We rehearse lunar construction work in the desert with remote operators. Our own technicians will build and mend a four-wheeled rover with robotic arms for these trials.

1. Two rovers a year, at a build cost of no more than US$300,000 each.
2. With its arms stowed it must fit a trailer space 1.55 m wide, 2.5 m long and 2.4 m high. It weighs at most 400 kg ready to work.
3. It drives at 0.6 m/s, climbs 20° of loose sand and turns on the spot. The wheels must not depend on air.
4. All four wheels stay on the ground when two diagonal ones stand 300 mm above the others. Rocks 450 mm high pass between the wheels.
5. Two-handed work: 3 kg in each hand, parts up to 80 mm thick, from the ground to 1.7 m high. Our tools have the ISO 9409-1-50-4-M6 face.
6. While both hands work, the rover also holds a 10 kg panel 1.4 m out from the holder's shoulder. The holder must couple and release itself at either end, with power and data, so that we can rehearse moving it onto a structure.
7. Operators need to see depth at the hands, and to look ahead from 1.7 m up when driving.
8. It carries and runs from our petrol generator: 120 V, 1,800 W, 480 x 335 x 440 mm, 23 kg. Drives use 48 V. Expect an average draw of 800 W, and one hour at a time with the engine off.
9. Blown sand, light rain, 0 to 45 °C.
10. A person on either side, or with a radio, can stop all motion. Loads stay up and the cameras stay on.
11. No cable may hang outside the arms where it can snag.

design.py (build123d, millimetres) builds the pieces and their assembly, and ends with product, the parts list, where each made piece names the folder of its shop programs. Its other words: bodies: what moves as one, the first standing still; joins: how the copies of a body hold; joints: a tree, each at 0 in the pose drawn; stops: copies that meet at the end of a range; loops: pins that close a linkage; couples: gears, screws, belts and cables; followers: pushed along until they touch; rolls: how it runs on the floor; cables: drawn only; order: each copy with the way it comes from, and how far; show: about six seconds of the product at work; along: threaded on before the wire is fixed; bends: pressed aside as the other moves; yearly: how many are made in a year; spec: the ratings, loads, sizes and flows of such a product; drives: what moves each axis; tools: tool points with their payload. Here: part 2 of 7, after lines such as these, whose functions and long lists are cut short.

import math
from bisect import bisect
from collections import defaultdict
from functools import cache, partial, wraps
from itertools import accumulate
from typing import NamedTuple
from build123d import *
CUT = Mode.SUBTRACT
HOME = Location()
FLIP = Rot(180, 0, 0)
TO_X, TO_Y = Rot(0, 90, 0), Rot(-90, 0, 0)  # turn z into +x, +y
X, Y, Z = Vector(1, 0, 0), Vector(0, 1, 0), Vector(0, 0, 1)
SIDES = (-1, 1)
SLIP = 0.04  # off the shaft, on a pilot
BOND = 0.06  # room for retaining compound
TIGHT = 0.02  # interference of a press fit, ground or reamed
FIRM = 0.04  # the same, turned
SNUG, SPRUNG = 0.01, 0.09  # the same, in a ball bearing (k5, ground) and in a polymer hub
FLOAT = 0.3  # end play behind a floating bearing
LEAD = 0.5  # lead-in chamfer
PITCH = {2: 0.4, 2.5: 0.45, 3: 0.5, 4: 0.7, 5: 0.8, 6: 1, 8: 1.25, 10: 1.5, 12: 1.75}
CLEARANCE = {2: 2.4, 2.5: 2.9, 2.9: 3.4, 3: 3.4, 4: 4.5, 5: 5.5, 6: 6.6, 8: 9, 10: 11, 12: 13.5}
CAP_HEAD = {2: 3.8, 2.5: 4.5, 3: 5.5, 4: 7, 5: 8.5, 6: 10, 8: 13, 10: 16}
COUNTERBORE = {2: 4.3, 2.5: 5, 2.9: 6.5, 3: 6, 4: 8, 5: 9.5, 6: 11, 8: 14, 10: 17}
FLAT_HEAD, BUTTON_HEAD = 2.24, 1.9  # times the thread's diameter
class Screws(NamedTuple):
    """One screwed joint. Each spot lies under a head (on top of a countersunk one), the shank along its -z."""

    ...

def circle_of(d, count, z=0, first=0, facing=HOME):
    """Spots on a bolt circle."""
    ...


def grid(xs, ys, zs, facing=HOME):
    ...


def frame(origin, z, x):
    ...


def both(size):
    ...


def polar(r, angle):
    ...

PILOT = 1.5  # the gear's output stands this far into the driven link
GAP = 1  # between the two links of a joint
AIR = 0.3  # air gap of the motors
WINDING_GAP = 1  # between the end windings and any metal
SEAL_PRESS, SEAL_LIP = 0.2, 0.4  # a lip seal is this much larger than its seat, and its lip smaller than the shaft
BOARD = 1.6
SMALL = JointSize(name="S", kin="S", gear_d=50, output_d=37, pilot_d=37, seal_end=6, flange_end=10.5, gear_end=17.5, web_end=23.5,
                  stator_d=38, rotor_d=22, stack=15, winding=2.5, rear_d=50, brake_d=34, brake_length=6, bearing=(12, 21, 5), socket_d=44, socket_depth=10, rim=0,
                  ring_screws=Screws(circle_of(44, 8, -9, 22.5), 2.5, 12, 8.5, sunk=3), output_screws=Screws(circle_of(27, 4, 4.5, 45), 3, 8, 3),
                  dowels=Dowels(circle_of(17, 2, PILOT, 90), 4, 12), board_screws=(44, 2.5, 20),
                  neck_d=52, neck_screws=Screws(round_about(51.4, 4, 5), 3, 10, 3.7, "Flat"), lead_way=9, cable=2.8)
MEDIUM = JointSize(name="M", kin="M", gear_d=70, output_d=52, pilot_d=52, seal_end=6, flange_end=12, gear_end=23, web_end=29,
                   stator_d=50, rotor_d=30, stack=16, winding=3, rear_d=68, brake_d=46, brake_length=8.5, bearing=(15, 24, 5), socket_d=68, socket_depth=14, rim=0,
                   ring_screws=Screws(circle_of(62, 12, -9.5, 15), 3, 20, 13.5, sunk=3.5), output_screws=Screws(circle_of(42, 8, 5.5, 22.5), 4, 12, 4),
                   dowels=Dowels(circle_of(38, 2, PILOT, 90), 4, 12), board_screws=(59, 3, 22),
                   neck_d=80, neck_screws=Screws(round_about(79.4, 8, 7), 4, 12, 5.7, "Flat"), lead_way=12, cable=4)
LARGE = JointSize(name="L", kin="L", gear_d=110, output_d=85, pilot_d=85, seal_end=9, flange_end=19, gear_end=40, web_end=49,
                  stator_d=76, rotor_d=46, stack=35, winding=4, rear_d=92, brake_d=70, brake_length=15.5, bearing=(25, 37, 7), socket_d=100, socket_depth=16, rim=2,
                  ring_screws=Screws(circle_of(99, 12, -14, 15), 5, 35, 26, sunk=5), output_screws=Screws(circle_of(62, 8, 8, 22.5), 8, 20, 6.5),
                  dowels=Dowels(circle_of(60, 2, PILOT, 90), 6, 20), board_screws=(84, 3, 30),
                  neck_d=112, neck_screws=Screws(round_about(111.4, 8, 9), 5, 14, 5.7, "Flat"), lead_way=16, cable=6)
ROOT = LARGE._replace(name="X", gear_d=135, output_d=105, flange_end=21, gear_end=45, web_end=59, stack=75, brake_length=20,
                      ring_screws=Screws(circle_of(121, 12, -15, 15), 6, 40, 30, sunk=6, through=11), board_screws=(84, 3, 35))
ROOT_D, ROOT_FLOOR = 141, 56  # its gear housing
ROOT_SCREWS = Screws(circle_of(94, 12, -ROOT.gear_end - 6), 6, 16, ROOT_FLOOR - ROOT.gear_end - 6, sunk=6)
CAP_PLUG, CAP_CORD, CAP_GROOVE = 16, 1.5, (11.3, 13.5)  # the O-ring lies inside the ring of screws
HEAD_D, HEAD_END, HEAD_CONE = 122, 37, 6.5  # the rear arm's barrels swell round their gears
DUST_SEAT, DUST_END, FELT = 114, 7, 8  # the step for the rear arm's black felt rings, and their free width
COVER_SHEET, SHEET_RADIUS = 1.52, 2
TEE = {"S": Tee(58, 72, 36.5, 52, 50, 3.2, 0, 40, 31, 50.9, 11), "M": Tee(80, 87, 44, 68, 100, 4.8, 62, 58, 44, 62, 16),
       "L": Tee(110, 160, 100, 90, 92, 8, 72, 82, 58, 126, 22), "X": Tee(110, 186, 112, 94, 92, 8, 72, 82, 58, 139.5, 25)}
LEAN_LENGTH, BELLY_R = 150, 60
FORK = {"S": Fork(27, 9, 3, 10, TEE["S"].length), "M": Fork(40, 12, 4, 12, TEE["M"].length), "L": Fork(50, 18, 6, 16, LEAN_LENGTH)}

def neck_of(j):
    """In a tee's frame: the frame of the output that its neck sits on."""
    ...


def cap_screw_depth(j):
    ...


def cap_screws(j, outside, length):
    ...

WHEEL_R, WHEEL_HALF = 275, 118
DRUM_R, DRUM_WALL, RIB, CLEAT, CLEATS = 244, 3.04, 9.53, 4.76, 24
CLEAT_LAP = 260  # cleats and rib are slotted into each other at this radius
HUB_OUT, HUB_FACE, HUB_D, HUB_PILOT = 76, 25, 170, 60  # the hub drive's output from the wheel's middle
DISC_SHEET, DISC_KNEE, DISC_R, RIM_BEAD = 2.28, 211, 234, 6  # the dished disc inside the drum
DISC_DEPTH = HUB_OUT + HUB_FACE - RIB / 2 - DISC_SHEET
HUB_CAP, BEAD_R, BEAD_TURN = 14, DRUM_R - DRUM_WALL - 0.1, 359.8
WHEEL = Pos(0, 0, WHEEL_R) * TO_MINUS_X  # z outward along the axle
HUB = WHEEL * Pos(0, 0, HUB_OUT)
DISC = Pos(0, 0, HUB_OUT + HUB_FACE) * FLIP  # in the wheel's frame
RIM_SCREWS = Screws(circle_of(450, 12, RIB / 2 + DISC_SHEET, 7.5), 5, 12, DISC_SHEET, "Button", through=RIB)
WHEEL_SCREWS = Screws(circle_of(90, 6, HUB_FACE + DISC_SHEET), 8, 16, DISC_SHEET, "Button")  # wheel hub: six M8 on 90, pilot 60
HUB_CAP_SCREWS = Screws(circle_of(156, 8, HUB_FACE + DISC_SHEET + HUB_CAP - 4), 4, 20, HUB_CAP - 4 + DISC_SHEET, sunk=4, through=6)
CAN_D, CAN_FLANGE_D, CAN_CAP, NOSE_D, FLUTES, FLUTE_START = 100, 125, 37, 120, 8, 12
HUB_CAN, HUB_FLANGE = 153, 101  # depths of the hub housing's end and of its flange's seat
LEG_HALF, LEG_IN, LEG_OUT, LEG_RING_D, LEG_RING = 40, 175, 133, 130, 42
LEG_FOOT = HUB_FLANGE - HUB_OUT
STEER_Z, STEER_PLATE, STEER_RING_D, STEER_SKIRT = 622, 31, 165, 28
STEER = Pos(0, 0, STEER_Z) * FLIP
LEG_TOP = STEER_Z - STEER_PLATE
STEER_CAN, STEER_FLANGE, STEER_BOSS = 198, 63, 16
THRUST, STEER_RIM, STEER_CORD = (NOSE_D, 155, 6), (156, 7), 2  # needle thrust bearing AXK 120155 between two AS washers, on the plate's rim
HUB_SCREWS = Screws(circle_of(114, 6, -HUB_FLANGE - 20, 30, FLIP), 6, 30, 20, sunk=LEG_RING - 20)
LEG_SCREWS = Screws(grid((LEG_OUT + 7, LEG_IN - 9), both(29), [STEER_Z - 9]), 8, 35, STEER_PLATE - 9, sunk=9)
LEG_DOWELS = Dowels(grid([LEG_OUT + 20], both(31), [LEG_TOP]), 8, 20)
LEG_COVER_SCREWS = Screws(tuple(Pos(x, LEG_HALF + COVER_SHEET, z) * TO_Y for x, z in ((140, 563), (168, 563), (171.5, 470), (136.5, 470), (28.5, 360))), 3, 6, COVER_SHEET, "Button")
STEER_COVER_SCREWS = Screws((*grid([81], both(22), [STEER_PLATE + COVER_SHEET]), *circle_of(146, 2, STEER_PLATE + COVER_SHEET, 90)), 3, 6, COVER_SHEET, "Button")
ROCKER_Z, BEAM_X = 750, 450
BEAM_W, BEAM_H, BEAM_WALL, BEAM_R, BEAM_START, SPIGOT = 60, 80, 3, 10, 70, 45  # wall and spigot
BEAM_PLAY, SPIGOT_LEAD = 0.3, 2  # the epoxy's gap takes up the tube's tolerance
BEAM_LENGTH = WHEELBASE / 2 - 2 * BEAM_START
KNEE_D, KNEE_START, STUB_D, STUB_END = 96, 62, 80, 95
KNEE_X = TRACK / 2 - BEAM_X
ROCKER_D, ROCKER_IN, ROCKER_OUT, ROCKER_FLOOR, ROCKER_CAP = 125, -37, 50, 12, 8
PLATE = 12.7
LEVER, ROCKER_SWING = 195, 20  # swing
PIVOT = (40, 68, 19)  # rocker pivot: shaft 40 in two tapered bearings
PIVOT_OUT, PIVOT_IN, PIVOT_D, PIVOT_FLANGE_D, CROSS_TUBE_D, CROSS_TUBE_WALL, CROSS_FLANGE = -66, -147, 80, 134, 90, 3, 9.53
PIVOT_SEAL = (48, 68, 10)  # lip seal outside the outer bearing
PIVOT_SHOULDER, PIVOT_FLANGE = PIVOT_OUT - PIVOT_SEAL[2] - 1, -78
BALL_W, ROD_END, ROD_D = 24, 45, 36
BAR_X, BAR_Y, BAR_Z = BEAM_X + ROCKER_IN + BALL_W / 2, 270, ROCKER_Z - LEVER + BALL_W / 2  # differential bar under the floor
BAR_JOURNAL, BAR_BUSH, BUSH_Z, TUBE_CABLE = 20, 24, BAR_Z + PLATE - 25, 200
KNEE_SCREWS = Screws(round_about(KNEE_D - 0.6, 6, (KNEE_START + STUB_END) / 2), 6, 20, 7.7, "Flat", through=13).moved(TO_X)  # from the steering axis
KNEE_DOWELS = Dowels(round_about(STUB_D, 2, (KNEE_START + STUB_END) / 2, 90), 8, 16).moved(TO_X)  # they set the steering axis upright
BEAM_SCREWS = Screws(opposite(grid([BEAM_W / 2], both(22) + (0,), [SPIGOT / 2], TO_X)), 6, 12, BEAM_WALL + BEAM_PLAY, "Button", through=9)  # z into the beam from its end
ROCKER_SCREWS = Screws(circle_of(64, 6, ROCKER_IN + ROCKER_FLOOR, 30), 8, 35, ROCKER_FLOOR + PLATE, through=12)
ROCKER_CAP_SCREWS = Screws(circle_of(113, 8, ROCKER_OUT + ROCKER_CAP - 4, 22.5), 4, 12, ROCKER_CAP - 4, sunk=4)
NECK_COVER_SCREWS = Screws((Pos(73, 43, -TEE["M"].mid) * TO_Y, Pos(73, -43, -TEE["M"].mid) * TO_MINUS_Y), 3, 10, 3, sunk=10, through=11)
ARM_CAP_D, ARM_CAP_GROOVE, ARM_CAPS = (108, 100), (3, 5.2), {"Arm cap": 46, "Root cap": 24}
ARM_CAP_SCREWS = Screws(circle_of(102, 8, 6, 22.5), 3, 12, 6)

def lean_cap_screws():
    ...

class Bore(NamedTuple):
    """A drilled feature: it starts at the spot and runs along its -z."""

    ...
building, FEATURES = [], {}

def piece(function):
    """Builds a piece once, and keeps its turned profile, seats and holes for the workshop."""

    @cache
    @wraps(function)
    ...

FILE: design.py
def broken(points):
    """Chamfers each corner by its third number; a negative one is left as a radius."""
    out = []
    for k, point in enumerate(points):
        if len(point) == 2 or point[2] < 0:
            out.append((*point[:2], *(-r for r in point[2:])))
            continue
        for other in (points[k - 1], points[(k + 1) % len(points)]):
            step = point[2] / math.dist(point[:2], other[:2])
            out.append(tuple(a + (b - a) * step for a, b in zip(point[:2], other[:2])))
    return out


def turned(points, at=HOME, mode=Mode.ADD):
    """Revolves the outline (diameter, z, chamfer) about the z axis of at."""
    profile = outline(broken([(p[0] / 2, *p[1:]) for p in points]))
    revolve(at * Plane.XZ.location * profile, Axis(at), mode=mode)
    if building and mode == Mode.ADD and building[-1].profile is None:
        building[-1].profile = profile


def ring(outer, inner, low, high, at=HOME, mode=Mode.ADD):
    turned([(inner, low), (outer, low), (outer, high), (inner, high)], at, mode)


def rod(d, low, high, at=HOME, mode=Mode.ADD):
    with Locations(at * Pos(0, 0, (low + high) / 2)):
        Cylinder(d / 2, abs(high - low), mode=mode)


def outline(points):
    """A face from corners (u, v, radius)."""
    with BuildSketch(mode=Mode.PRIVATE) as sketch:
        with BuildLine():
            Polyline([p[:2] for p in points], close=True)
        make_face()
        for radius in sorted({p[2] for p in points if len(p) > 2 and p[2]}, reverse=True):
            spots = [p[:2] for p in points if p[2:] == (radius,)]
            fillet([v for v in sketch.vertices() if any(math.dist((v.X, v.Y), s) < 1e-5 for s in spots)], radius)
    return sketch.sketch


def oblong(u0, u1, v0, v1, radius=0):
    return outline([(u0, v0, radius), (u1, v0, radius), (u1, v1, radius), (u0, v1, radius)])


def lobe(r, *corners):
    """A face that is round about the origin and runs out on tangents to the corners (u, v, radius), given anticlockwise."""
    touch = lambda p, way: polar(r, math.degrees(math.atan2(p[1], p[0]) + way * math.acos(r / math.hypot(*p[:2]))))
    start, end = touch(corners[0], -1), touch(corners[-1], 1)
    with BuildSketch(mode=Mode.PRIVATE) as sketch:
        with BuildLine():
            run = Polyline(start, *(p[:2] for p in corners), end)
            TangentArc(end, start, tangent=run % 1)
        make_face()
        for u, v, radius in (p for p in corners if len(p) > 2):
            fillet(sketch.vertices().sort_by_distance((u, v, 0))[0], radius)
    return sketch.sketch


def disc(d, u=0, v=0):
    with BuildSketch(mode=Mode.PRIVATE) as sketch:
        with Locations((u, v)):
            Circle(d / 2)
    return sketch.sketch


def slot(a, b, width):
    with BuildSketch(mode=Mode.PRIVATE) as sketch:
        SlotCenterPoint(((a[0] + b[0]) / 2, (a[1] + b[1]) / 2), b, width)
    return sketch.sketch


def keyhole(r, half, reach, blend, arms=(1,)):
    """A round face with an arm along +u (or -u too), blended into it."""
    with BuildSketch(mode=Mode.PRIVATE) as sketch:
        Circle(r)
        with Locations([(way * reach / 2, 0) for way in arms]):
            Rectangle(reach, 2 * half)
        fillet([v for v in sketch.vertices() if abs(math.hypot(v.X, v.Y) - r) < 1e-4 and abs(abs(v.Y) - half) < 1e-4], blend)
    return sketch.sketch


def strip(points, thickness, radius):
    """The section of bent sheet: the points run along one face, and the metal lies to their left."""
    line = [Vector(*p) for p in points]
    ways = [(b - a).normalized() for a, b in zip(line, line[1:])]
    lefts = [Z.cross(way) for way in ways]
    near, far = [], []
    for k, p in enumerate(line):
        before, after = lefts[max(k - 1, 0)], lefts[min(k, len(ways) - 1)]
        q, turn = p + (before + after) * (thickness / (1 + before.dot(after))), before.cross(after).Z
        radii = (0, 0) if abs(turn) < 1e-9 else (radius + thickness, radius) if turn > 0 else (radius, radius + thickness)
        near.append((p.X, p.Y, radii[0]))
        far.append((q.X, q.Y, radii[1]))
    return outline(near + far[::-1])


ALONG = {"x": Plane.YZ, "y": Plane.XZ, "z": Plane.XY}  # sketches read (y, z), (x, z) and (x, y)


def prism(face, axis, low, high, mode=Mode.ADD, at=HOME):
    """Extrudes the face along an axis, from one coordinate to another."""
    way = Vector(*(axis == name for name in "xyz"))
    low, high = sorted((low, high))
    extrude(at * Pos(way * low) * ALONG[axis].location * face, high - low, dir=Plane(at).from_local_coords(way) - at.position, mode=mode)


def block(xs, ys, zs, mode=Mode.ADD, at=HOME):
    with Locations(at * Pos(*(sum(span) / 2 for span in (xs, ys, zs)))):
        Box(*(abs(span[1] - span[0]) for span in (xs, ys, zs)), mode=mode)


def as_milled():
    """Keeps the shape so far: what follows is cut on another machine."""
    building[-1].milled = BuildPart._get_context().part


def bore_out(corners):
    """Bores right through along z, by the corners (diameter, z, chamfer) from the lower mouth to the upper."""
    (d0, z0), (d1, z1) = corners[0][:2], corners[-1][:2]
    mouths = [(d0 + 2, z0), *corners, (d1 + 2, z1)]
    as_milled()
    building[-1].bore = broken([(p[0] / 2, *p[1:]) for p in mouths])[1:-1]
    turned([(0, z0 - 1), (d0 + 2, z0 - 1), *mouths, (d1 + 2, z1 + 1), (0, z1 + 1)], mode=CUT)


def seat(d, low, high, at=HOME):
    """Marks a bore that is finished to a fit; it is open at high."""
    building[-1].seats.append((at, d, low, high))


def hole_shape(hole):
    r, point = hole.d / 2, 0 if hole.flat else 0.3 * hole.d
    mouth = hole.tap / 2 or r
    edge = [(hole.sink / 2, 1), (hole.sink / 2, 0), (mouth, mouth - hole.sink / 2)] if hole.sink else [(mouth, 0)]
    thread = [(mouth, -hole.tap_depth), (r, -hole.tap_depth)] if hole.tap else []
    points = [(0, edge[0][1]), *edge, *thread, (r, -hole.depth), (0, -hole.depth - point)]
    points = list(dict.fromkeys(points))
    return Solid.revolve(Face(Wire.make_polygon([(u, 0, v) for u, v in points])), 360, Axis.Z).moved(hole.spot)


def drill(holes):
    if building[-1].undrilled is None:
        building[-1].undrilled = BuildPart._get_context().part
    building[-1].holes += holes
    with BuildPart(mode=Mode.PRIVATE):
        shapes = [hole_shape(hole) for hole in holes]
    add(shapes, mode=CUT)


def plain_holes(spots, d, depth):
    drill([Bore(spot, d, depth) for spot in spots])


def reamed_holes(spots, d, depth):
    drill([Bore(spot, d, depth, reamed=True) for spot in spots])


def dowel_seats(*joints):
    """Reamed holes in the piece that the dowels are pressed into."""
    for s in joints:
        reamed_holes(s.spots, s.d - TIGHT, s.length / 2 + 2)


def dowel_ways(dowels, thickness):
    """Reamed holes right through the piece that slips over the dowels."""
    reamed_holes([spot * Pos(0, 0, thickness) for spot in dowels.spots], dowels.d + TIGHT, thickness + LEAD)


def output_holes(j, face, at=HOME):
    """For the screws and dowels of a gear's output, in a piece whose far face lies at that z."""
    pass_holes(j.outputs(face).moved(at))
    dowel_ways(j.dowels.moved(at), face - PILOT)


def pilot_holes(*joints):
    """Holes in printed bosses for screws that form their own thread."""
    for s in joints:
        plain_holes([spot * Pos(0, 0, LEAD - s.grip) for spot in s.spots], round(0.8 * s.m, 1), s.length - s.grip + 2)


def pass_holes(*joints):
    """Clearance holes, with the counterbore or countersink that the head needs."""
    for s in joints:
        if s.sunk:
            drill([Bore(spot * Pos(0, 0, s.sunk), COUNTERBORE[s.m], s.sunk, flat=True) for spot in s.spots])
        sink = round(FLAT_HEAD * s.m, 2) if s.head == "Flat" else 0
        drill([Bore(spot, CLEARANCE[s.m], s.grip + LEAD, sink=sink) for spot in s.spots])


def tap_holes(*joints):
    """Tapped holes: the thread runs two pitches past the screw's tip and the drill two more."""
    for s in joints:
        thread = s.through + LEAD if s.through else s.length - s.grip + 2 * PITCH[s.m]
        depth = thread if s.through else thread + 2 * PITCH[s.m]
        drill([Bore(spot * Pos(0, 0, -s.grip), round(s.m - PITCH[s.m], 2), depth, s.m, thread) for spot in s.spots])


def threads_of(shape):
    """The tapped holes of a bought unit, as the parts list states them."""
    ends = lambda hole, z: [round(v, 3) for v in (hole.spot * Pos(0, 0, z)).position]
    return [{"male": False, "d": h.tap, "pitch": PITCH[h.tap], "from": ends(h, 0), "to": ends(h, -h.tap_depth)} for h in FEATURES[id(shape)].holes if h.tap]


# ---------------------------------------------------------------- standard parts

@piece
def make_screw(head, m, length):
    tip, key = 0.12 * m, (0.83 if head == "Cap" else 0.65) * m
    shank = [(0, -length), (m, -length, tip)]
    if head == "Cap":
        top, crown = m, [(m, 0), (CAP_HEAD[m], 0), (CAP_HEAD[m], m, 0.08 * m)]
    elif head == "Button":
        top, crown = 0.55 * m, [(m, 0), (BUTTON_HEAD * m, 0), (BUTTON_HEAD * m, 0.1 * m), (1.6 * m, 0.32 * m), (0.9 * m, 0.55 * m)]
    elif head == "Tapping":
        top, crown = 0.7 * m, [(m, 0), (1.9 * m, 0), (1.9 * m, 0.7 * m, 0.25 * m)]
    else:
        top, crown = 0, [(m, -0.62 * m), (FLAT_HEAD * m, 0)]
    with BuildPart() as part:
        turned([*shank, *crown, (0, top)])
        with BuildSketch(Plane.XY.offset(top)):
            RegularPolygon(key / 2, 6, major_radius=False)
        extrude(amount=-0.45 * m, mode=CUT)
    return part.part


@piece
def make_bearing_ring(sizes, outer):
    """One ring of a ball bearing (bore, outside, width); the outer one carries balls and shields."""
    bore, outside, width = sizes
    split = bore + 0.32 * (outside - bore)
    with BuildPart() as part:
        ring(*((outside, split + 0.1) if outer else (split, bore)), 0, width)
    return part.part


@piece
def make_dowel(d, length):
    with BuildPart() as part:
        turned([(0, 0), (d, 0, 0.1 * d), (d, length, 0.1 * d), (0, length)])
    return part.part


@piece
def make_pull_dowel(d, length):
    thread = {4: 3, 6: 4, 8: 5}[d]
    with BuildPart() as part:
        turned([(0, -length / 2), (d, -length / 2, 0.1 * d), (d, length / 2, 0.2), (thread - PITCH[thread], length / 2), (thread - PITCH[thread], length / 2 - 1.5 * thread), (0, length / 2 - 1.5 * thread)])
    return part.part


@piece
def make_lip_seal(shaft, bore, width):
    """z = 0 is its outer face; a dust lip lies in front of the sealing lip."""
    lip, web = shaft - SEAL_LIP, shaft + 2
    with BuildPart() as part:
        turned([(bore + SEAL_PRESS, -width, 0.4), (bore + SEAL_PRESS, 0), (web, 0), (lip, -0.2 * width), (web, -0.4 * width), (lip, -0.7 * width), (web, -width)])
    return part.part


@piece
def make_o_ring(bore, cord):
    with BuildPart() as part:
        Torus((bore + cord) / 2, cord / 2)
    return part.part


# ---------------------------------------------------------------- sculpted covers, lofted through rows

def section(x, y0, y1, z0, z1, n, mid, slope, side):
    """The outline across X at x: y0 to y1 wide at height mid, z0 to z1 high. n: 2 an ellipse, 3 full, 6 nearly square; (above, below) if they differ. Both halves lean in from mid by slope, the draft."""
    y, half, edges = (y0 + y1) / 2, (y1 - y0) / 2, []
    for high, power in zip((z1 - mid, z0 - mid), n if isinstance(n, tuple) else (n, n)):
        if abs(high) < 1e-6:
            edges.append(Edge.make_line((x, y1, mid), (x, y0, mid)))
            continue
        lean = min(slope * abs(high), 0.6 * half)
        turns = [k * math.pi / 400 for k in range(401)]
        rise = [abs(math.sin(t)) ** (2 / power) if 0 < k < 400 else 0 for k, t in enumerate(turns)]
        fine = [Vector(x, y + (half - lean * r) * math.copysign(abs(math.cos(t)) ** (2 / power), math.cos(t)), mid + high * r) for t, r in zip(turns, rise)]
        run = [0, *accumulate((b - a).length for a, b in zip(fine, fine[1:]))]
        spots = [(bisect(run, s := run[-1] * k / 12) - 1, s) for k in range(1, 12)]
        points = [fine[0], *(fine[i] + (fine[i + 1] - fine[i]) * ((s - run[i]) / (run[i + 1] - run[i])) for i, s in spots), fine[-1]]
        ways = [Vector(0, -lean, way * high).normalized() * (run[-1] / 12) for way in (1, -1)]
        edges.append(Edge.make_spline(points, ways, parameters=list(range(13)), scale=False))
    return Wire([edges[side < 0], Edge.make_line((x, y0, mid), (x, y1, mid))] if side else edges)


def rounded(s, depth, how):
    """Rows that close the end s over depth: a "dome", a barrel about "y" or "z" (which narrows at its tip, for draft), or "flat" with an edge of that radius."""
    x, y0, y1, z0, z1, n, mid = s
    y, out = (y0 + y1) / 2, []
    for f in (0.12, 0.2, 0.3, 0.4, 0.5, 0.6, 0.7, 0.8, 0.87, 0.93, 0.97, 0.99, 1):
        fy, fz = {"dome": (f, f), "y": (1, f), "z": (f, 1 - (1 - f) ** 4 * 1.3), "flat": (1, 1)}[how]
        edge = abs(depth) * (1 - f) * (how == "flat")
        out.append((x + depth * (1 - math.sqrt(1 - f * f)), y + (y0 - y) * fy + edge, y + (y1 - y) * fy - edge, mid + (z0 - mid) * fz + edge, mid + (z1 - mid) * fz - edge, n, mid))
    return out


def even(rows):
    """Rows at even steps, on curves that pass through the given ones and never overshoot them: a loft through uneven sections bulges."""
    flat = [(*r[:5], *(r[5] if isinstance(r[5], tuple) else (r[5], r[5])), r[6]) for r in rows]
    steps = [math.hypot(b[0] - a[0], max(abs(v - u) for u, v in zip(a[1:5], b[1:5]))) for a, b in zip(flat, flat[1:])]
    rates = [[(v - u) / h for u, v in zip(a, b)] for a, b, h in zip(flat, flat[1:], steps)]
    slopes = [rates[0], *([2 * p * q / (p + q) if p * q > 0 else 0 for p, q in zip(a, b)] for a, b in zip(rates, rates[1:])), rates[-1]]
    out, count = [], min(max(round(sum(steps) / 15), 20), 40)
    for i in range(count):
        s, k = i * sum(steps) / (count - 1), 0
        while k < len(steps) - 1 and s > steps[k]:
            s, k = s - steps[k], k + 1
        t, h = s / steps[k], steps[k]
        r = [(1 + 2 * t) * (1 - t) ** 2 * a + t * (1 - t) ** 2 * h * p + t * t * (3 - 2 * t) * b + t * t * (t - 1) * h * q for a, b, p, q in zip(flat[k], flat[k + 1], slopes[k], slopes[k + 1])]
        out.append((*r[:5], (r[5], r[6]), r[7]))
    return out


def laid(rows, wall, start, end, past):
    rows = [(*r[:5], r[5] if len(r) > 5 else 2.5, r[6] if len(r) > 6 else (r[3] + r[4]) / 2) for r in rows]
    if wall:
        slope = lambda k, i: (rows[min(k + 1, len(rows) - 1)][i] - rows[max(k - 1, 0)][i]) / (rows[min(k + 1, len(rows) - 1)][0] - rows[max(k - 1, 0)][0])
        rows = [(r[0], *(r[i] + wall * math.hypot(1, slope(k, i)) * (1 if i % 2 else -1) for i in range(1, 5)), *r[5:]) for k, r in enumerate(rows)]
    for way, how in ((1, start), (-1, end)):
        first, rest = (rows[0], rows[1:]) if way > 0 else (rows[-1], rows[-2::-1])
        first = (first[0] + way * (wall if how else -past * bool(wall)), *first[1:])
        rows = ((rounded(first, way * max(how[0] - wall, 1), how[1]) if how else [first]) + rest)[::way]
    return even(rows)


def body(rows, wall=0.0, start=None, end=None, side=0, past=1.0, draft=1.5, at=Plane.XY):
    """A smooth solid along X through rows (x, y0, y1, z0, z1, n, mid); n and mid may be left off; mid = z0 (a flat bottom) is for solid bodies with square or dome ends only.
    start, end: (depth, "dome", "y", "z" or "flat") closes that end inside the first or last x, round or with an edge radius, and the next row lies further in than depth; None cuts it square and leaves it open.
    With wall: the room inside, which runs past an open end. side: 1 or -1 gives only what lies above or below mid; a room then reaches 1 past it, so that a half shell is the one less the other. at: where X, Y and Z lie."""
    rows = [(*r[:6], r[6] - side * bool(wall)) for r in laid(rows, wall, start, end, past)]
    near = [(rows[max(k - 1, 0)], rows[min(k + 1, len(rows) - 1)]) for k in range(len(rows))]
    steep = [min(math.hypot(1, max(abs(b[1] - a[1]), abs(b[2] - a[2])) / (b[0] - a[0])), 4) for a, b in near]
    return Solid.make_loft([at * section(*r, math.tan(math.radians(draft)) * s, side) for r, s in zip(rows, steep)])


# ---------------------------------------------------------------- inside the joints

@piece
def make_circular_spline(j):
    with BuildPart() as part:
        ring(j.gear_d - SLIP, j.output_d + 0.1, -j.gear_end, -j.seal_end)
        pass_holes(j.ring_screws)
    return part.part


@piece
def make_flexspline(j):
    """The cup, with the inner race of the crossed roller bearing as the joint's output."""
    cup, step = j.output_d - 2, [(j.pilot_d - SLIP, -GAP), (j.output_d - SLIP, -GAP, 0.3)] * (j.pilot_d < j.output_d)
    with BuildPart() as part:
        turned([(j.sleeve_seat, PILOT), (j.pilot_d - SLIP, PILOT, 0.3), *step, (j.output_d - SLIP, -j.flange_end), (j.output_d - 0.6, -j.flange_end),
                (j.output_d - 0.6, 0.5 - j.gear_end), (cup, 0.5 - j.gear_end), (cup, -j.flange_end), (j.sleeve_seat, -j.flange_end)])
        tap_holes(j.output_screws._replace(through=j.flange_end + PILOT))
        dowel_seats(j.dowels)
    return part.part


@piece
def make_wave_generator(j):
    with BuildPart() as part:
        ring(j.output_d - 2.2, j.shaft_d - 1, 1 - j.gear_end, -j.wave_start)
    return part.part


@piece
def make_stator(j):
    bore, yoke = j.rotor_d + 2 * AIR, 0.86 * j.stator_d
    with BuildPart() as part:
        ring(j.stator_d - BOND, bore, -j.stator_end, -j.stack_start)
        with BuildSketch(Plane.XY.offset(-j.stator_end)):
            with PolarLocations((bore + yoke) / 4 - 0.5, 12):
                Rectangle((yoke - bore) / 2 + 1, 0.04 * j.stator_d)
        extrude(amount=j.stack, mode=CUT)
        for low in (-j.stack_start, -j.stator_end - j.winding):
            ring(j.winding_room - 2 * WINDING_GAP, j.boss_d + 2 * WINDING_GAP, low, low + j.winding)
    return part.part


@piece
def make_rotor(j):
    with BuildPart() as part:
        ring(j.rotor_d, j.shaft_d + 2 + BOND, -j.stator_end, -j.stack_start)
    return part.part


@piece
def make_rotor_shaft(j):
    """Hollow, with shoulders for wave generator, both bearings, the magnets and the brake disc."""
    d, small, end = j.shaft_d, j.shaft_d - 1 + TIGHT, j.board_start - 1
    with BuildPart() as part:
        turned([(j.shaft_bore, -j.wave_start), (small, -j.wave_start, 0.3), (small, 1 - j.gear_end), (d, 1 - j.gear_end, 0.25), (d, -j.web_end),
                (d + 2, -j.web_end), (d + 2, 2 - j.stack_start), (d + 5, 2 - j.stack_start), (d + 5, -j.stack_start), (d + 2, -j.stack_start),
                (d + 2, -j.shield_start, 0.3), (d, -j.shield_start), (d, -j.brake_start - 1, 0.25), (small, -j.brake_start - 1), (small, -end, 0.3), (j.shaft_bore, -end)])
    return part.part


@piece
def make_motor_shield(j):
    """Carries the rear bearing in a boss inside the end winding, the brake and, on three low posts, the servo board."""
    lip, outside = j.shield_start + j.bearing[2] + FLOAT, j.rear_d - SLIP
    with BuildPart() as part:
        turned([(j.bearing[1], -j.shield_start, 0.3), (j.boss_d, -j.shield_start, 0.3), (j.boss_d, -j.shield_seat), (outside, -j.shield_seat, LEAD), (outside, -j.board_start), (j.brake_d, -j.board_start, 1.3),
                (j.brake_d, -j.brake_start), (j.lip_d, -j.brake_start), (j.lip_d, -lip), (j.bearing[1], -lip)])
        prism(oblong(j.stator_d / 2 - 6, j.rear_d, *both(j.lead_way / 2), j.lead_way / 4 + 0.4), "z", -j.board_start - 1, -j.stator_end, CUT)
        posts = [disc(CAP_HEAD[j.shield_screws.m] + 1, spot.position.X, spot.position.Y) for spot in j.shield_screws.spots]
        prism(disc(j.rear_d + 2) - posts, "z", -j.board_start, 1 - j.board_start, CUT)
        plain_holes([spot * Pos(0, 0, -BOARD) for spot in j.shield_screws.spots], CLEARANCE[j.shield_screws.m], j.shield_screws.grip)
    return part.part


@piece
def make_brake_magnet(j):
    """Coil, springs and armature in front of the disc, the end plate behind it."""
    inner, outer, lining = j.shaft_d + 3.5, j.brake_d - BOND, j.brake_end - 2.4
    with BuildPart() as part:
        ring(outer, inner, -j.brake_end, -j.brake_start)
        ring(outer - 4, 0, -lining - 1.3, -lining + 0.1, mode=CUT)
    return part.part


@piece
def make_brake_disc(j):
    lining = j.brake_end - 2.4
    with BuildPart() as part:
        ring(j.shaft_d + 2.5, j.shaft_d - 1 - FIRM, -j.brake_end, -j.brake_start - 1)
        ring(j.brake_d - 5, j.shaft_d, -lining - 1.2, -lining)
    return part.part


@piece
def make_motor_encoder(j):
    """Like the output's ring and the sleeve's bush, it lies in the board's frame."""
    with BuildPart() as part:
        ring(j.shaft_d + 8, j.shaft_d - 1 + TIGHT + BOND, j.brake_end + 0.3 - j.board_start, -1)
    return part.part


@piece
def make_output_encoder(j):
    """Its polymer hub is pressed against the sleeve's shoulder; it is drawn off to change the board."""
    with BuildPart() as part:
        ring(j.sleeve_d + 5, j.sleeve_seat, BOARD + 0.8, BOARD + 2.3)
    return part.part


@piece
def make_sleeve_bush(j):
    """Centres the board's sensors and the sleeve's free end on each other."""
    with BuildPart() as part:
        turned([(j.sleeve_d + SLIP, -0.4), (j.sleeve_d + 1 + FIRM, -0.4, 0.15), (j.sleeve_d + 1 + FIRM, BOARD), (j.sleeve_d + 4, BOARD), (j.sleeve_d + 4, BOARD + 0.5), (j.sleeve_d + SLIP, BOARD + 0.5)])
    return part.part


@piece
def make_cable_sleeve(j):
    """Keeps the cable off the rotor shaft, and brings the output's angle back to the board. Drawn tube with a turned seat at each end."""
    seat_d, ring_d, shoulder, end = j.sleeve_seat + FIRM, j.sleeve_seat + SPRUNG, -j.board_end - 0.8, -j.board_end - 2.3
    with BuildPart() as part:
        turned([(j.sleeve_bore, PILOT), (seat_d, PILOT, 0.2), (seat_d, -j.flange_end), (j.sleeve_d, -j.flange_end), (j.sleeve_d, shoulder), (ring_d, shoulder), (ring_d, end, 0.2), (j.sleeve_bore, end)])
    return part.part


@piece
def make_servo_board(j):
    """Its parts face away from the motor; its frame is the joint's, turned over about x."""
    with BuildPart() as part:
        with BuildSketch():
            Circle(j.rear_d / 2 - 0.3)
            Circle(j.sleeve_d / 2 + 0.5, mode=CUT)
            with Locations((j.rear_d / 2, 0)):
                RectangleRounded(j.rear_d - 2 * j.notch, j.lead_way, 2, mode=CUT)
            with Locations([(spot.position.X, -spot.position.Y) for spot in j.shield_screws.spots]):
                Circle(j.shield_screws.m / 2 + 0.1, mode=CUT)
        extrude(amount=BOARD)
    return part.part


@piece
def make_output_flange(j):
    outside, way = j.socket_d - SLIP, j.sleeve_d + 2
    rim = [(HEAD_D, 0, 0.3), (HEAD_D, j.rim, 0.3), (outside, j.rim)] if j.rim else [(outside, 0, 0.3)]
    with BuildPart() as part:
        turned([(j.pilot_d, 0, 0.3), *rim, (outside, j.socket_depth, LEAD), (way, j.socket_depth, 1), (way, PILOT), (j.pilot_d, PILOT)])
        output_holes(j, j.socket_depth)
        tap_holes(j.neck_screws)
    return part.part


def motor_bores(j, length):
    """The inside of a housing from its rear end to the front end winding, as corners (diameter, z, chamfer)."""
    return [(j.rear_d, -length, LEAD), (j.rear_d, -j.shield_seat), (j.stator_d, -j.shield_seat, LEAD), (j.stator_d, -j.stack_start), (j.winding_room, -j.stack_start)]


def gear_bores(j):
    """From the front bearing to the mouth."""
    fit, lip = j.bearing[1] - TIGHT, j.bearing[2] - j.web_end
    return [(fit, -j.web_end, 0.3), (fit, lip), (j.lip_d, lip), (j.lip_d, -j.gear_end), (j.gear_d, -j.gear_end), (j.gear_d, -GAP, LEAD)]


def joint_bores(j, length):
    return [*motor_bores(j, length), (j.winding_room, -j.web_end), *gear_bores(j)]


def joint_holes(j):
    tap_holes(j.ring_screws, j.shield_screws)


def tee(barrel, neck, mid, blend):
    """A barrel about z and a neck about x, blended where they meet."""
    turned(barrel, Rot(0, 0, 180))
    turned(neck, Pos(0, 0, -mid) * TO_X)
    crossing = [e for e in BuildPart._get_context().edges() if e.geom_type not in (GeomType.LINE, GeomType.CIRCLE)]
    fillet(crossing, blend)


def tee_outside(j, mouth):
    """mouth: the corners (diameter, z) of the barrel's front end."""
    t = TEE[j.name]
    collar, end = [(t.neck_d, t.collar_start, -t.blend), (j.neck_d, t.collar_start)] if t.collar_start else [], t.reach - j.rim
    tee([(0, mouth[0][1]), *mouth, (t.barrel_d, -t.length), (0, -t.length)], [(0, 0), (t.neck_d, 0), *collar, (j.neck_d, end), (0, end)], t.mid, t.blend)
    turned([(0, -1), (j.socket_d, -1), (j.socket_d, j.socket_depth), (t.room_d, j.socket_depth), (t.room_d, t.reach - t.room_floor), (0, t.reach - t.room_floor)], neck_of(j), CUT)
    seat(j.socket_d, -j.socket_depth, -j.rim, neck_of(j) * FLIP)


def neck_holes(j):
    t = TEE[j.name]
    plain_holes([Pos(t.room_floor, 0, -t.window) * TO_X], t.window_d, t.room_floor - j.rear_d / 2 + (6 if j is ROOT else 3))
    pass_holes(j.neck_screws.moved(neck_of(j)))


def barrel_end(j):
    """The frame of a tee's cap: its z points away from the joint."""
    return Pos(0, 0, -TEE[j.name].length) * FLIP


GEAR_HEAD = [(DUST_SEAT, -GAP), (DUST_SEAT, -DUST_END), (HEAD_D, -DUST_END), (HEAD_D, -HEAD_END)]


@piece
def make_tee_housing(j):
    """Holds one joint in its barrel, and sits with its neck on the output of the joint before."""
    t = TEE[j.name]
    with BuildPart() as part:
        tee_outside(j, [*GEAR_HEAD, (t.barrel_d, -HEAD_END - HEAD_CONE, -t.blend)] if j is LARGE else [(t.barrel_d, -GAP)])
        bore_out(joint_bores(j, t.length))
        joint_holes(j)
        neck_holes(j)
        if j is LARGE:
            tap_holes(ARM_CAP_SCREWS.moved(barrel_end(j)))
        else:
            pass_holes(cap_screws(j, t.barrel_d, t.length))
        if j is MEDIUM:
            tap_holes(NECK_COVER_SCREWS)
    return part.part


@piece
def make_root_tee():
    """Holds a root joint's motor; the gear housing is screwed to its front."""
    t = TEE["X"]
    with BuildPart() as part:
        tee_outside(ROOT, [(t.barrel_d, -ROOT_FLOOR)])
        bore_out([*motor_bores(ROOT, t.length), (ROOT.winding_room, -ROOT_FLOOR, 0.3)])
        neck_holes(ROOT)
        tap_holes(ROOT_SCREWS, ROOT.shield_screws, ARM_CAP_SCREWS.moved(barrel_end(ROOT)))
    return part.part


@piece
def make_gear_housing():
    spigot = ROOT.winding_room - SLIP
    with BuildPart() as part:
        turned([(ROOT_D, -GAP, 1), (ROOT_D, -ROOT_FLOOR, 5), (spigot, -ROOT_FLOOR), (spigot, -ROOT.web_end, LEAD), *gear_bores(ROOT)])
        pass_holes(ROOT_SCREWS)
        tap_holes(ROOT.ring_screws)
    return part.part


@piece
def make_bearing_cap(j):
    """Closes a barrel that turns in a fork, and holds the bearing on the fork's idle side."""
    t, (_, outside, width), plug = TEE[j.name], j.bearing, j.rear_d - SLIP
    barrel_d, length = (2 * BELLY_R, LEAN_LENGTH) if j is LARGE else (t.barrel_d, t.length)
    rim = 2 * cap_screw_depth(j) - 0.5
    with BuildPart() as part:
        turned([(outside, 0, 0.3), (plug, 0, 0.3), (plug, rim, LEAD), (plug - 10, rim), (plug - 10, 2.5), (outside + 4, 2.5), (outside + 4, width + 1),
                (j.lip_d, width + 1), (j.lip_d, width), (outside, width)])
        tap_holes(lean_cap_screws().moved(Pos(0, 0, length)) if j is LARGE else cap_screws(j, barrel_d, length).moved(Pos(0, 0, length)))
    return part.part


def idle_seat(j):
    """The idle pin's bearing seat: diameter, from and to."""
    shoulder = 1.5 + FORK[j.name].floor + PILOT + GAP
    return j.shaft_d + SNUG, shoulder, shoulder + j.bearing[2]


@piece
def make_idle_pin(j):
    """Pressed through the idle cheek into the cap's bearing; the cable passes through it."""
    seat_d, shoulder, tip = idle_seat(j)
    with BuildPart() as part:
        turned([(j.shaft_bore, 0, 1), (j.shaft_d + 7, 0, 0.3), (j.shaft_d + 7, 1.5), (j.shaft_d + 2.5 + FIRM, 1.5), (j.shaft_d + 2.5 + FIRM, shoulder, 0.3),
                (seat_d, shoulder), (seat_d, tip, 0.3), (j.shaft_bore, tip, 0.8)])
    return part.part


@piece
def make_drive_cap():
    """Closes the rear of a wheel's or steering drive over an O-ring, with blind threads; its z points away from the joint. It passes freely through the leg's seat."""
    outside, top = CAN_D - 0.4, CAN_CAP
    plug, groove, (near, far) = LARGE.rear_d - SLIP, LARGE.rear_d - 1.6 * CAP_CORD, CAP_GROOVE
    with BuildPart() as part:
        turned([(0, top), (outside, top, 3), (outside, 0, 0.3), (plug, 0), (plug, -near), (groove, -near), (groove, -far), (plug, -far), (plug, -CAP_PLUG, LEAD),
                (plug - 10, -CAP_PLUG), (plug - 20, 5 - CAP_PLUG), (plug - 20, -2), (outside - 6, 6), (outside - 6, top - 4), (outside - 9, top - 2.5), (0, top - 2.5)])
        for at in circle_of(outside + 6.4, FLUTES, 0, 22.5):
            rod(9, FLUTE_START, top, at, CUT)
        tap_holes(cap_screws(LARGE, CAN_D, 0).moved(FLIP))
    return part.part


@piece
def make_arm_cap(top):
    """Closes a barrel of the rear arm over an O-ring; its screws lie in slots along its side."""
    (collar, outside), (near, far) = ARM_CAP_D, ARM_CAP_GROOVE
    plug, groove = LARGE.rear_d - SLIP, LARGE.rear_d - 1.6 * CAP_CORD
    with BuildPart() as part:
        turned([(0, top), (outside, top, 3), (outside, top / 2 + 2), (collar, top / 2), (collar, 0, 0.3), (plug, 0), (plug, -near), (groove, -near), (groove, -far), (plug, -far), (plug, -far - 2.5, LEAD),
                (plug - 6, -far - 2.5), (plug - 6, 1), (outside - 8, 4), (outside - 8, top - 4), (outside - 11, top - 2), (0, top - 2)])
        for at in circle_of(outside + 4, len(ARM_CAP_SCREWS.spots), 0, 22.5):
            prism(slot((0, 0), (10, 0), 8.2), "z", ARM_CAP_SCREWS.grip, top, CUT, at)
        pass_holes(ARM_CAP_SCREWS)
    return part.part


def idle_pocket(j, end, at=HOME):
    """The cable's channel in an idle cheek, from the axis to the point end, and the seat of the idle pin."""
    f = FORK[j.name]
    face, turn = f.idle_face, Rot(0, 0, math.degrees(math.atan2(end[1], end[0])))
    reach = math.hypot(*end)
    prism(slot((0, 0), (reach, 0), f.channel), "z", face, face + f.cheek - f.floor, CUT, at * turn)
    rod(j.shaft_d + 12, face, face + f.cheek - f.floor, at, CUT)
    rod(j.shaft_d + 2.5, face, face + f.cheek, at, CUT)
    seat(j.shaft_d + 2.5, -face - f.cheek, -face - f.cheek + f.floor, at * FLIP)


def cover_screws(j, end):
    """The screws of an idle cover: four round the axis and two beside the channel."""
    f, turn = FORK[j.name], Rot(0, 0, math.degrees(math.atan2(end[1], end[0])))
    z = f.idle_face - COVER_SHEET
    spots = circle_of(2 * f.radius - 13, 4, z, 45, FLIP) + (grid([math.hypot(*end) - 8], both(f.channel / 2 + 7), [z], FLIP) if j is not SMALL else ())
    return Screws(spots, 3, 6, COVER_SHEET, "Button").moved(turn)


@piece
def make_idle_cover(j, end):
    f, turn = FORK[j.name], Rot(0, 0, math.degrees(math.atan2(end[1], end[0])))
    reach, half, corner = math.hypot(*end) + f.channel / 2 + 1, *((f.channel / 2 + 8, 8) if j is SMALL else (f.channel / 2 + 12, 12))
    with BuildPart() as part:
        prism(lobe(f.radius - 1.5, (reach - corner, -half), (reach, corner - half), (reach, half - corner), (reach - corner, half)), "z", f.idle_face - COVER_SHEET, f.idle_face, at=turn)
        pass_holes(cover_screws(j, end))
    return part.part


# ---------------------------------------------------------------- wheels

@piece
def make_wheel_drum():
    with BuildPart() as part:
        ring(2 * DRUM_R, 2 * (DRUM_R - DRUM_WALL), RIB / 2, WHEEL_HALF)
    return part.part


@piece
def make_rim_bead():
    """A hoop of square bar that stiffens the drum's free edge."""
    with BuildPart() as part:
        revolve(Plane.XZ.location * oblong(BEAD_R - RIM_BEAD, BEAD_R, WHEEL_HALF - RIM_BEAD, WHEEL_HALF), Axis.Z, BEAD_TURN)
    return part.part


@piece
def make_wheel_rib():
    """Stands between the two drums: outside it is the centre rib, inside the disc's flange."""
    pitch = 360 / len(RIM_SCREWS.spots)
    inside = [(*polar(r, 7.5 + pitch * k + a), 6) for k in range(len(RIM_SCREWS.spots)) for r, a in ((235, -7), (216, -2.5), (216, 2.5), (235, 7))]
    with BuildPart() as part:
        with BuildSketch(Plane.XY.offset(-RIB / 2)):
            Circle(WHEEL_R)
            add(outline(inside), mode=CUT)
            with PolarLocations(WHEEL_R, CLEATS):
                Rectangle(2 * (WHEEL_R - CLEAT_LAP), CLEAT + 0.2, mode=CUT)
        extrude(amount=RIB)
        tap_holes(RIM_SCREWS)
    return part.part

@piece
def make_cleat():
    end, notch, tip = WHEEL_HALF - 2, RIB / 2 + 0.1, WHEEL_R - 0.5
    with BuildPart() as part:
        prism(outline([(DRUM_R, -end), (tip, 4 - end, 24), (tip, end - 4, 24), (DRUM_R, end), (DRUM_R, notch), (CLEAT_LAP + 0.1, notch), (CLEAT_LAP + 0.1, -notch), (DRUM_R, -notch)]), "y", *both(CLEAT / 2))
    return part.part


DISC_LINE = [(HUB_PILOT / 2 + 0.2, 0), (HUB_D / 2 + 2, 0), (DISC_KNEE, DISC_DEPTH + DISC_SHEET), (DISC_R, DISC_DEPTH + DISC_SHEET)]
DISC_BEND = 6


@piece
def make_wheel_disc():
    """A spun cone; z = 0 is the face that lies on the hub."""
    to_disc = DISC.inverse() * Pos(0, 0, HUB_OUT)
    with BuildPart() as part:
        revolve(Plane.XZ.location * strip(DISC_LINE[::-1], DISC_SHEET, DISC_BEND), Axis.Z)
        pass_holes(RIM_SCREWS.moved(DISC.inverse()), WHEEL_SCREWS.moved(to_disc))
        plain_holes([to_disc * spot * Pos(0, 0, 4 - HUB_CAP) for spot in HUB_CAP_SCREWS.spots], CLEARANCE[4], DISC_SHEET + LEAD)
    return part.part


@piece
def make_wheel_hub():
    """Its skirt runs round the housing's mouth as a labyrinth."""
    skirt, flange = NOSE_D + 2, HUB_FACE - 6
    with BuildPart() as part:
        turned([(LARGE.pilot_d, 0, 0.3), (skirt, 0), (skirt, -8), (skirt + 5, -8, LEAD), (skirt + 5, 3), (104, 6), (104, flange), (HUB_D - 2, flange), (HUB_D - 2, HUB_FACE, LEAD),
                (HUB_PILOT, HUB_FACE), (HUB_PILOT, HUB_FACE + 2, LEAD), (44, HUB_FACE + 2), (44, PILOT), (LARGE.pilot_d, PILOT)])
        output_holes(LARGE, HUB_FACE + 2)
        tap_holes(WHEEL_SCREWS, HUB_CAP_SCREWS)
    return part.part


@piece
def make_hub_cap():
    low = HUB_FACE + DISC_SHEET
    with BuildPart() as part:
        turned([(0, low + 5.5), (110, low + 5.5), (110, low), (HUB_D, low, LEAD), (HUB_D, low + HUB_CAP, 1.5), (0, low + HUB_CAP)])
        for k in range(8):
            prism(outline([(10, 0, 3.5), (69, -24.5, 4), (74, 0, 30), (69, 24.5, 4)]), "z", low + HUB_CAP - 6, low + HUB_CAP, CUT, Rot(0, 0, 22.5 + 45 * k))
        pass_holes(HUB_CAP_SCREWS)
    return part.part


# ---------------------------------------------------------------- hub drives, wheel brackets and steering

@piece
def make_hub_housing():
    with BuildPart() as part:
        turned([(NOSE_D, -GAP, LEAD), (NOSE_D, -42), (110, -56), (92, -60), (92, 14 - HUB_FLANGE), (LEG_RING_D, 14 - HUB_FLANGE, 1), (LEG_RING_D, -HUB_FLANGE, LEAD),
                (CAN_D - SLIP, -HUB_FLANGE), (CAN_D - SLIP, -HUB_CAN, LEAD), *joint_bores(LARGE, HUB_CAN)])
        joint_holes(LARGE)
        tap_holes(HUB_SCREWS._replace(through=14))
        pass_holes(cap_screws(LARGE, CAN_D, HUB_CAN))
        plain_holes([Pos(CAN_D / 2, 0, -LEG_CABLE_DEPTH) * TO_X], 12, 7)
    return part.part


LEG_CABLE_DEPTH = HUB_FLANGE + 25
LEG_SIDE = [(LEG_IN, LEG_TOP), (LEG_OUT - 26, LEG_TOP), (LEG_OUT - 26, LEG_TOP - 2), (LEG_OUT, LEG_TOP - 2, 25), (LEG_OUT, 452, 16), (LEG_FOOT, 388), (LEG_FOOT, 200),
            (LEG_FOOT + LEG_RING, 200), (LEG_FOOT + LEG_RING, 352, 10), (LEG_IN, 416)]
LEG_ROOM = [(LEG_IN - 7, 556, 8.2), (LEG_OUT + 7, 556, 8.2), (LEG_OUT + 7, 446, 14), (LEG_FOOT + 7, 379, 9), (LEG_FOOT + 7, 344, 8.2), (LEG_FOOT + 35, 344, 8.2), (LEG_FOOT + 35, 358, 8.5), (LEG_IN - 7, 420, 9)]


@piece
def make_wheel_leg():
    """Down the inner side of the wheel, then slanting into it to a ring round the hub drive."""
    with BuildPart() as part:
        prism(keyhole(LEG_RING_D / 2, LEG_HALF, LEG_TOP - WHEEL_R, 10), "z", -LEG_IN, -LEG_FOOT, at=WHEEL)
        prism(outline(LEG_SIDE), "y", *both(LEG_RING_D), Mode.INTERSECT)
        prism(outline(LEG_ROOM), "y", 4 - LEG_HALF, LEG_HALF, CUT)
        rod(CAN_D, -LEG_FOOT - LEG_RING, -LEG_FOOT, WHEEL, CUT)
        seat(CAN_D, -LEG_FOOT - LEG_RING, -LEG_FOOT, WHEEL)
        pass_holes(HUB_SCREWS.moved(HUB))
        tap_holes(LEG_SCREWS, LEG_COVER_SCREWS)
        dowel_seats(LEG_DOWELS)
        plain_holes([Pos((LEG_IN + LEG_OUT) / 2, 0, LEG_TOP)], 18, 42)
        plain_holes([Pos(LEG_CABLE_DEPTH - HUB_OUT, 0, WHEEL_R + CAN_D / 2 - 1) * FLIP], 12, 28)
    return part.part


@piece
def make_leg_cover():
    with BuildPart() as part:
        prism(outline([(LEG_IN, 570, 3), (LEG_OUT, 570, 3), *LEG_SIDE[4:6], (LEG_FOOT, 340, 3), (LEG_FOOT + LEG_RING, 340, 3), *LEG_SIDE[-2:]]), "y", LEG_HALF, LEG_HALF + COVER_SHEET)
        pass_holes(LEG_COVER_SCREWS)
    return part.part


@piece
def make_steering_plate():
    """In the steering joint's frame. Its rim carries the thrust bearing; the cable runs in the underside."""
    rim_d, rim = STEER_RIM
    with BuildPart() as part:
        prism(keyhole(STEER_RING_D / 2, LEG_HALF, LEG_IN, 16), "z", 0, STEER_PLATE)
        ring(rim_d, NOSE_D + 2, -rim, 0)
        rod(LARGE.pilot_d, 0, PILOT, mode=CUT)
        prism(slot((0, 0), ((LEG_IN + LEG_OUT) / 2, 0), 12), "z", 8, STEER_PLATE, CUT)
        rod(40, 8, STEER_PLATE, mode=CUT)
        rod(96, STEER_BOSS, STEER_PLATE, mode=CUT)
        prism(slot((58, 0), (100, 0), 30), "z", 8, STEER_PLATE, CUT)
        prism(oblong(88, 128, *both(LEG_HALF - 7), 8.2), "z", 8, STEER_PLATE, CUT)
        for start, end in ((27, 78), (102, 258), (282, 333)):
            with BuildSketch(Plane.XY.offset(4)):
                SlotArc(Edge.make_circle(60.5, start_angle=start + 12, end_angle=end - 12), 35)
            extrude(amount=STEER_PLATE, mode=CUT)
        plain_holes([Pos(0, 0, 8)], 20, 8)
        output_holes(LARGE, STEER_BOSS)
        pass_holes(LEG_SCREWS.moved(STEER.inverse()))
        reamed_holes([STEER.inverse() * spot * FLIP for spot in LEG_DOWELS.spots], LEG_DOWELS.d + TIGHT, LEG_DOWELS.length / 2 + 2)
        tap_holes(STEER_COVER_SCREWS)
    return part.part


@piece
def make_steering_skirt():
    """Stands on the housing and hangs over the plate's rim, so that sand and rain run off. It backs the thrust bearing, which with the gear's own bearing takes the leg's moment."""
    (rim_d, rim), bore = STEER_RIM, NOSE_D + BOND
    race, groove, (near, far) = -rim - THRUST[2], rim_d + 1.7 * STEER_CORD, (-rim / 2 + 1.4, -rim / 2 - 1.4)
    with BuildPart() as part:
        turned([(bore, -STEER_SKIRT, LEAD), (CAN_FLANGE_D + 2, -STEER_SKIRT), (STEER_RING_D, 8 - STEER_SKIRT), (STEER_RING_D, -0.6, 0.3), (rim_d + 0.6, -0.6, 0.3),
                (rim_d + 0.6, near), (groove, near), (groove, far), (rim_d + 0.6, far), (rim_d + 0.6, race), (bore, race, LEAD)])
    return part.part


@piece
def make_thrust_bearing(upper):
    """The needle cage with its upper washer, or the lower washer."""
    (bore, outside, width), low = THRUST, -STEER_RIM[1]
    with BuildPart() as part:
        ring(outside, bore + 0.2, *((low - width, low - 1) if upper else (low - 1, low)))
    return part.part


@piece
def make_steering_cover():
    with BuildPart() as part:
        prism(keyhole(STEER_RING_D / 2 - 2, LEG_HALF - 4, LEG_OUT - 27, 16), "z", STEER_PLATE, STEER_PLATE + COVER_SHEET)
        pass_holes(STEER_COVER_SCREWS)
    return part.part


@piece
def make_steering_housing():
    stub, end = Pos(0, 0, STEER_Z - ROCKER_Z), STUB_D - 0.1
    with BuildPart() as part:
        tee([(0, -GAP), (NOSE_D, -GAP), (NOSE_D, -STEER_SKIRT), (CAN_FLANGE_D, -STEER_SKIRT), (CAN_FLANGE_D, -STEER_FLANGE), (CAN_D, -STEER_FLANGE, -8), (CAN_D, -STEER_CAN), (0, -STEER_CAN)],
            [(0, 0), (end, 0), (end, STUB_END, SPIGOT_LEAD), (0, STUB_END)], ROCKER_Z - STEER_Z, 8)
        for at in circle_of(CAN_FLANGE_D + 15, FLUTES, 0, 22.5):
            rod(18, -STEER_FLANGE, -STEER_SKIRT, at, CUT)
        rod(54, 30, STUB_END, stub * TO_X, CUT)
        bore_out(joint_bores(LARGE, STEER_CAN))
        joint_holes(LARGE)
        tap_holes(KNEE_SCREWS.moved(stub))
        dowel_seats(KNEE_DOWELS.moved(stub))
        pass_holes(cap_screws(LARGE, CAN_D, STEER_CAN))
    return part.part


# ---------------------------------------------------------------- rockers

def beam_spigot(at, room):
    """Goes into a beam's end, which lies at z = 0 of at; it is hollow to that depth behind it."""
    across, high = BEAM_W / 2 - BEAM_WALL - BEAM_PLAY, BEAM_H / 2 - BEAM_WALL - BEAM_PLAY
    face = oblong(*both(across), *both(high), BEAM_R - BEAM_WALL + 1)
    prism(face, "z", 0, SPIGOT - SPIGOT_LEAD, at=at)
    extrude(at * Pos(0, 0, SPIGOT - SPIGOT_LEAD) * face, SPIGOT_LEAD, dir=Plane(at).z_dir, taper=45)
    prism(oblong(*both(across - 9), *both(high - 4), 8), "z", -room, SPIGOT, CUT, at)


KNEE_END = Pos(KNEE_X, BEAM_START, 0) * TO_Y
HUB_ENDS = [frame((0, way * BEAM_START, 0), way * Y, Z) for way in SIDES]


@piece
def make_knee():
    """On the steering axis at the rocker's height: a sleeve over the housing's stub, and an arm into the beam."""
    end = KNEE_X + BEAM_W / 2
    with BuildPart() as part:
        rod(KNEE_D, KNEE_START, STUB_END, TO_X)
        prism(keyhole(KNEE_D / 2, BEAM_H / 2, BEAM_START, 10), "x", STUB_END, end)
        beam_spigot(KNEE_END, 52)
        turned([(0, KNEE_START), (STUB_D, KNEE_START), (STUB_D, STUB_END), (STUB_D - 8, STUB_END), (STUB_D - 8, end - 4), (0, end - 4)], TO_X, CUT)
        pass_holes(KNEE_SCREWS)
        dowel_ways(KNEE_DOWELS, (KNEE_D - STUB_D) / 2)
        tap_holes(BEAM_SCREWS.moved(KNEE_END))
    return part.part


@piece
def make_leg_beam():
    with BuildPart() as part:
        with BuildSketch():
            RectangleRounded(BEAM_W, BEAM_H, BEAM_R)
            RectangleRounded(BEAM_W - 2 * BEAM_WALL, BEAM_H - 2 * BEAM_WALL, BEAM_R - BEAM_WALL, mode=CUT)
        extrude(amount=BEAM_LENGTH)
        pass_holes(BEAM_SCREWS, BEAM_SCREWS.moved(Pos(0, 0, BEAM_LENGTH) * FLIP))
    return part.part


@piece
def make_rocker_hub():
    with BuildPart() as part:
        rod(ROCKER_D, ROCKER_IN, ROCKER_OUT)
        prism(keyhole(ROCKER_D / 2, BEAM_H / 2, BEAM_START, 8, SIDES), "z", *both(BEAM_W / 2), at=Rot(0, 0, 90))
        for end in HUB_ENDS:
            beam_spigot(end, 34)
        turned([(0, ROCKER_IN), (PIVOT[0], ROCKER_IN), (PIVOT[0], ROCKER_IN + ROCKER_FLOOR), (102, ROCKER_IN + ROCKER_FLOOR), (102, ROCKER_OUT), (0, ROCKER_OUT)], mode=CUT)
        seat(PIVOT[0], -ROCKER_IN - ROCKER_FLOOR, -ROCKER_IN, FLIP)
        pass_holes(ROCKER_SCREWS._replace(grip=ROCKER_FLOOR))
        tap_holes(ROCKER_CAP_SCREWS, *(BEAM_SCREWS.moved(end) for end in HUB_ENDS))
    return part.part


@piece
def make_rocker_cap():
    top = ROCKER_OUT + ROCKER_CAP
    with BuildPart() as part:
        turned([(0, top), (ROCKER_D, top, 1), (ROCKER_D, ROCKER_OUT), (101.8, ROCKER_OUT), (101.8, ROCKER_OUT - 2, LEAD), (96, ROCKER_OUT - 2), (96, top - 3), (0, top - 3)])
        pass_holes(ROCKER_CAP_SCREWS)
    return part.part


LEVER_BALL_SCREW = Screws((Pos(LEVER, 0, ROCKER_IN + BALL_W),), 10, 35, BALL_W, through=PLATE)
BAR_BALL_SCREWS = Screws(grid(both(BAR_X), [0], [BAR_Z - BALL_W], FLIP), 10, 35, BALL_W, through=PLATE)
BAR_END_SCREW = Screws((Pos(0, 0, BUSH_Z - 3.2) * FLIP,), 8, 16, 3)


@piece
def make_rocker_lever():
    """An A-frame under the hub."""
    with BuildPart() as part:
        with BuildSketch(Plane.XY.offset(ROCKER_IN - PLATE)):
            add(lobe(48, (LEVER + 6, -15), (LEVER + 16, -7), (LEVER + 16, 7), (LEVER + 6, 15)))
            Circle(PIVOT[0] / 2 + 0.2, mode=CUT)
            add(outline([(76, -23, 5), (118, -16, 5), (118, 16, 5), (76, 23, 5)]), mode=CUT)
            add(outline([(131, -14, 5), (170, -8, 5), (170, 8, 5), (131, 14, 5)]), mode=CUT)
        extrude(amount=PLATE)
        plain_holes([spot * Pos(0, 0, -ROCKER_FLOOR) for spot in ROCKER_SCREWS.spots], CLEARANCE[8], PLATE + LEAD)
        tap_holes(LEVER_BALL_SCREW)
    return part.part


PIVOT_NUT, PIVOT_PITCH = 9, 1.5


@piece
def make_rocker_shaft():
    """Hollow for the leg's cables; M40 x 1.5 for the lock nut."""
    d, face, end = PIVOT[0], ROCKER_IN - PLATE, PIVOT_IN - PIVOT_NUT - 2
    with BuildPart() as part:
        turned([(28, ROCKER_IN + ROCKER_FLOOR, 1), (d - SLIP, ROCKER_IN + ROCKER_FLOOR, LEAD), (d - SLIP, face), (84, face, LEAD), (84, face - 12, LEAD), (PIVOT_SEAL[0], face - 12), (PIVOT_SEAL[0], PIVOT_SHOULDER, 1),
                (d + TIGHT, PIVOT_SHOULDER), (d + TIGHT, PIVOT_IN + 4), (d - 2.4, PIVOT_IN + 4), (d - 2.4, PIVOT_IN + 1), (d, PIVOT_IN + 1), (d, end, 1), (28, end, 1)])
        tap_holes(ROCKER_SCREWS)
    return part.part
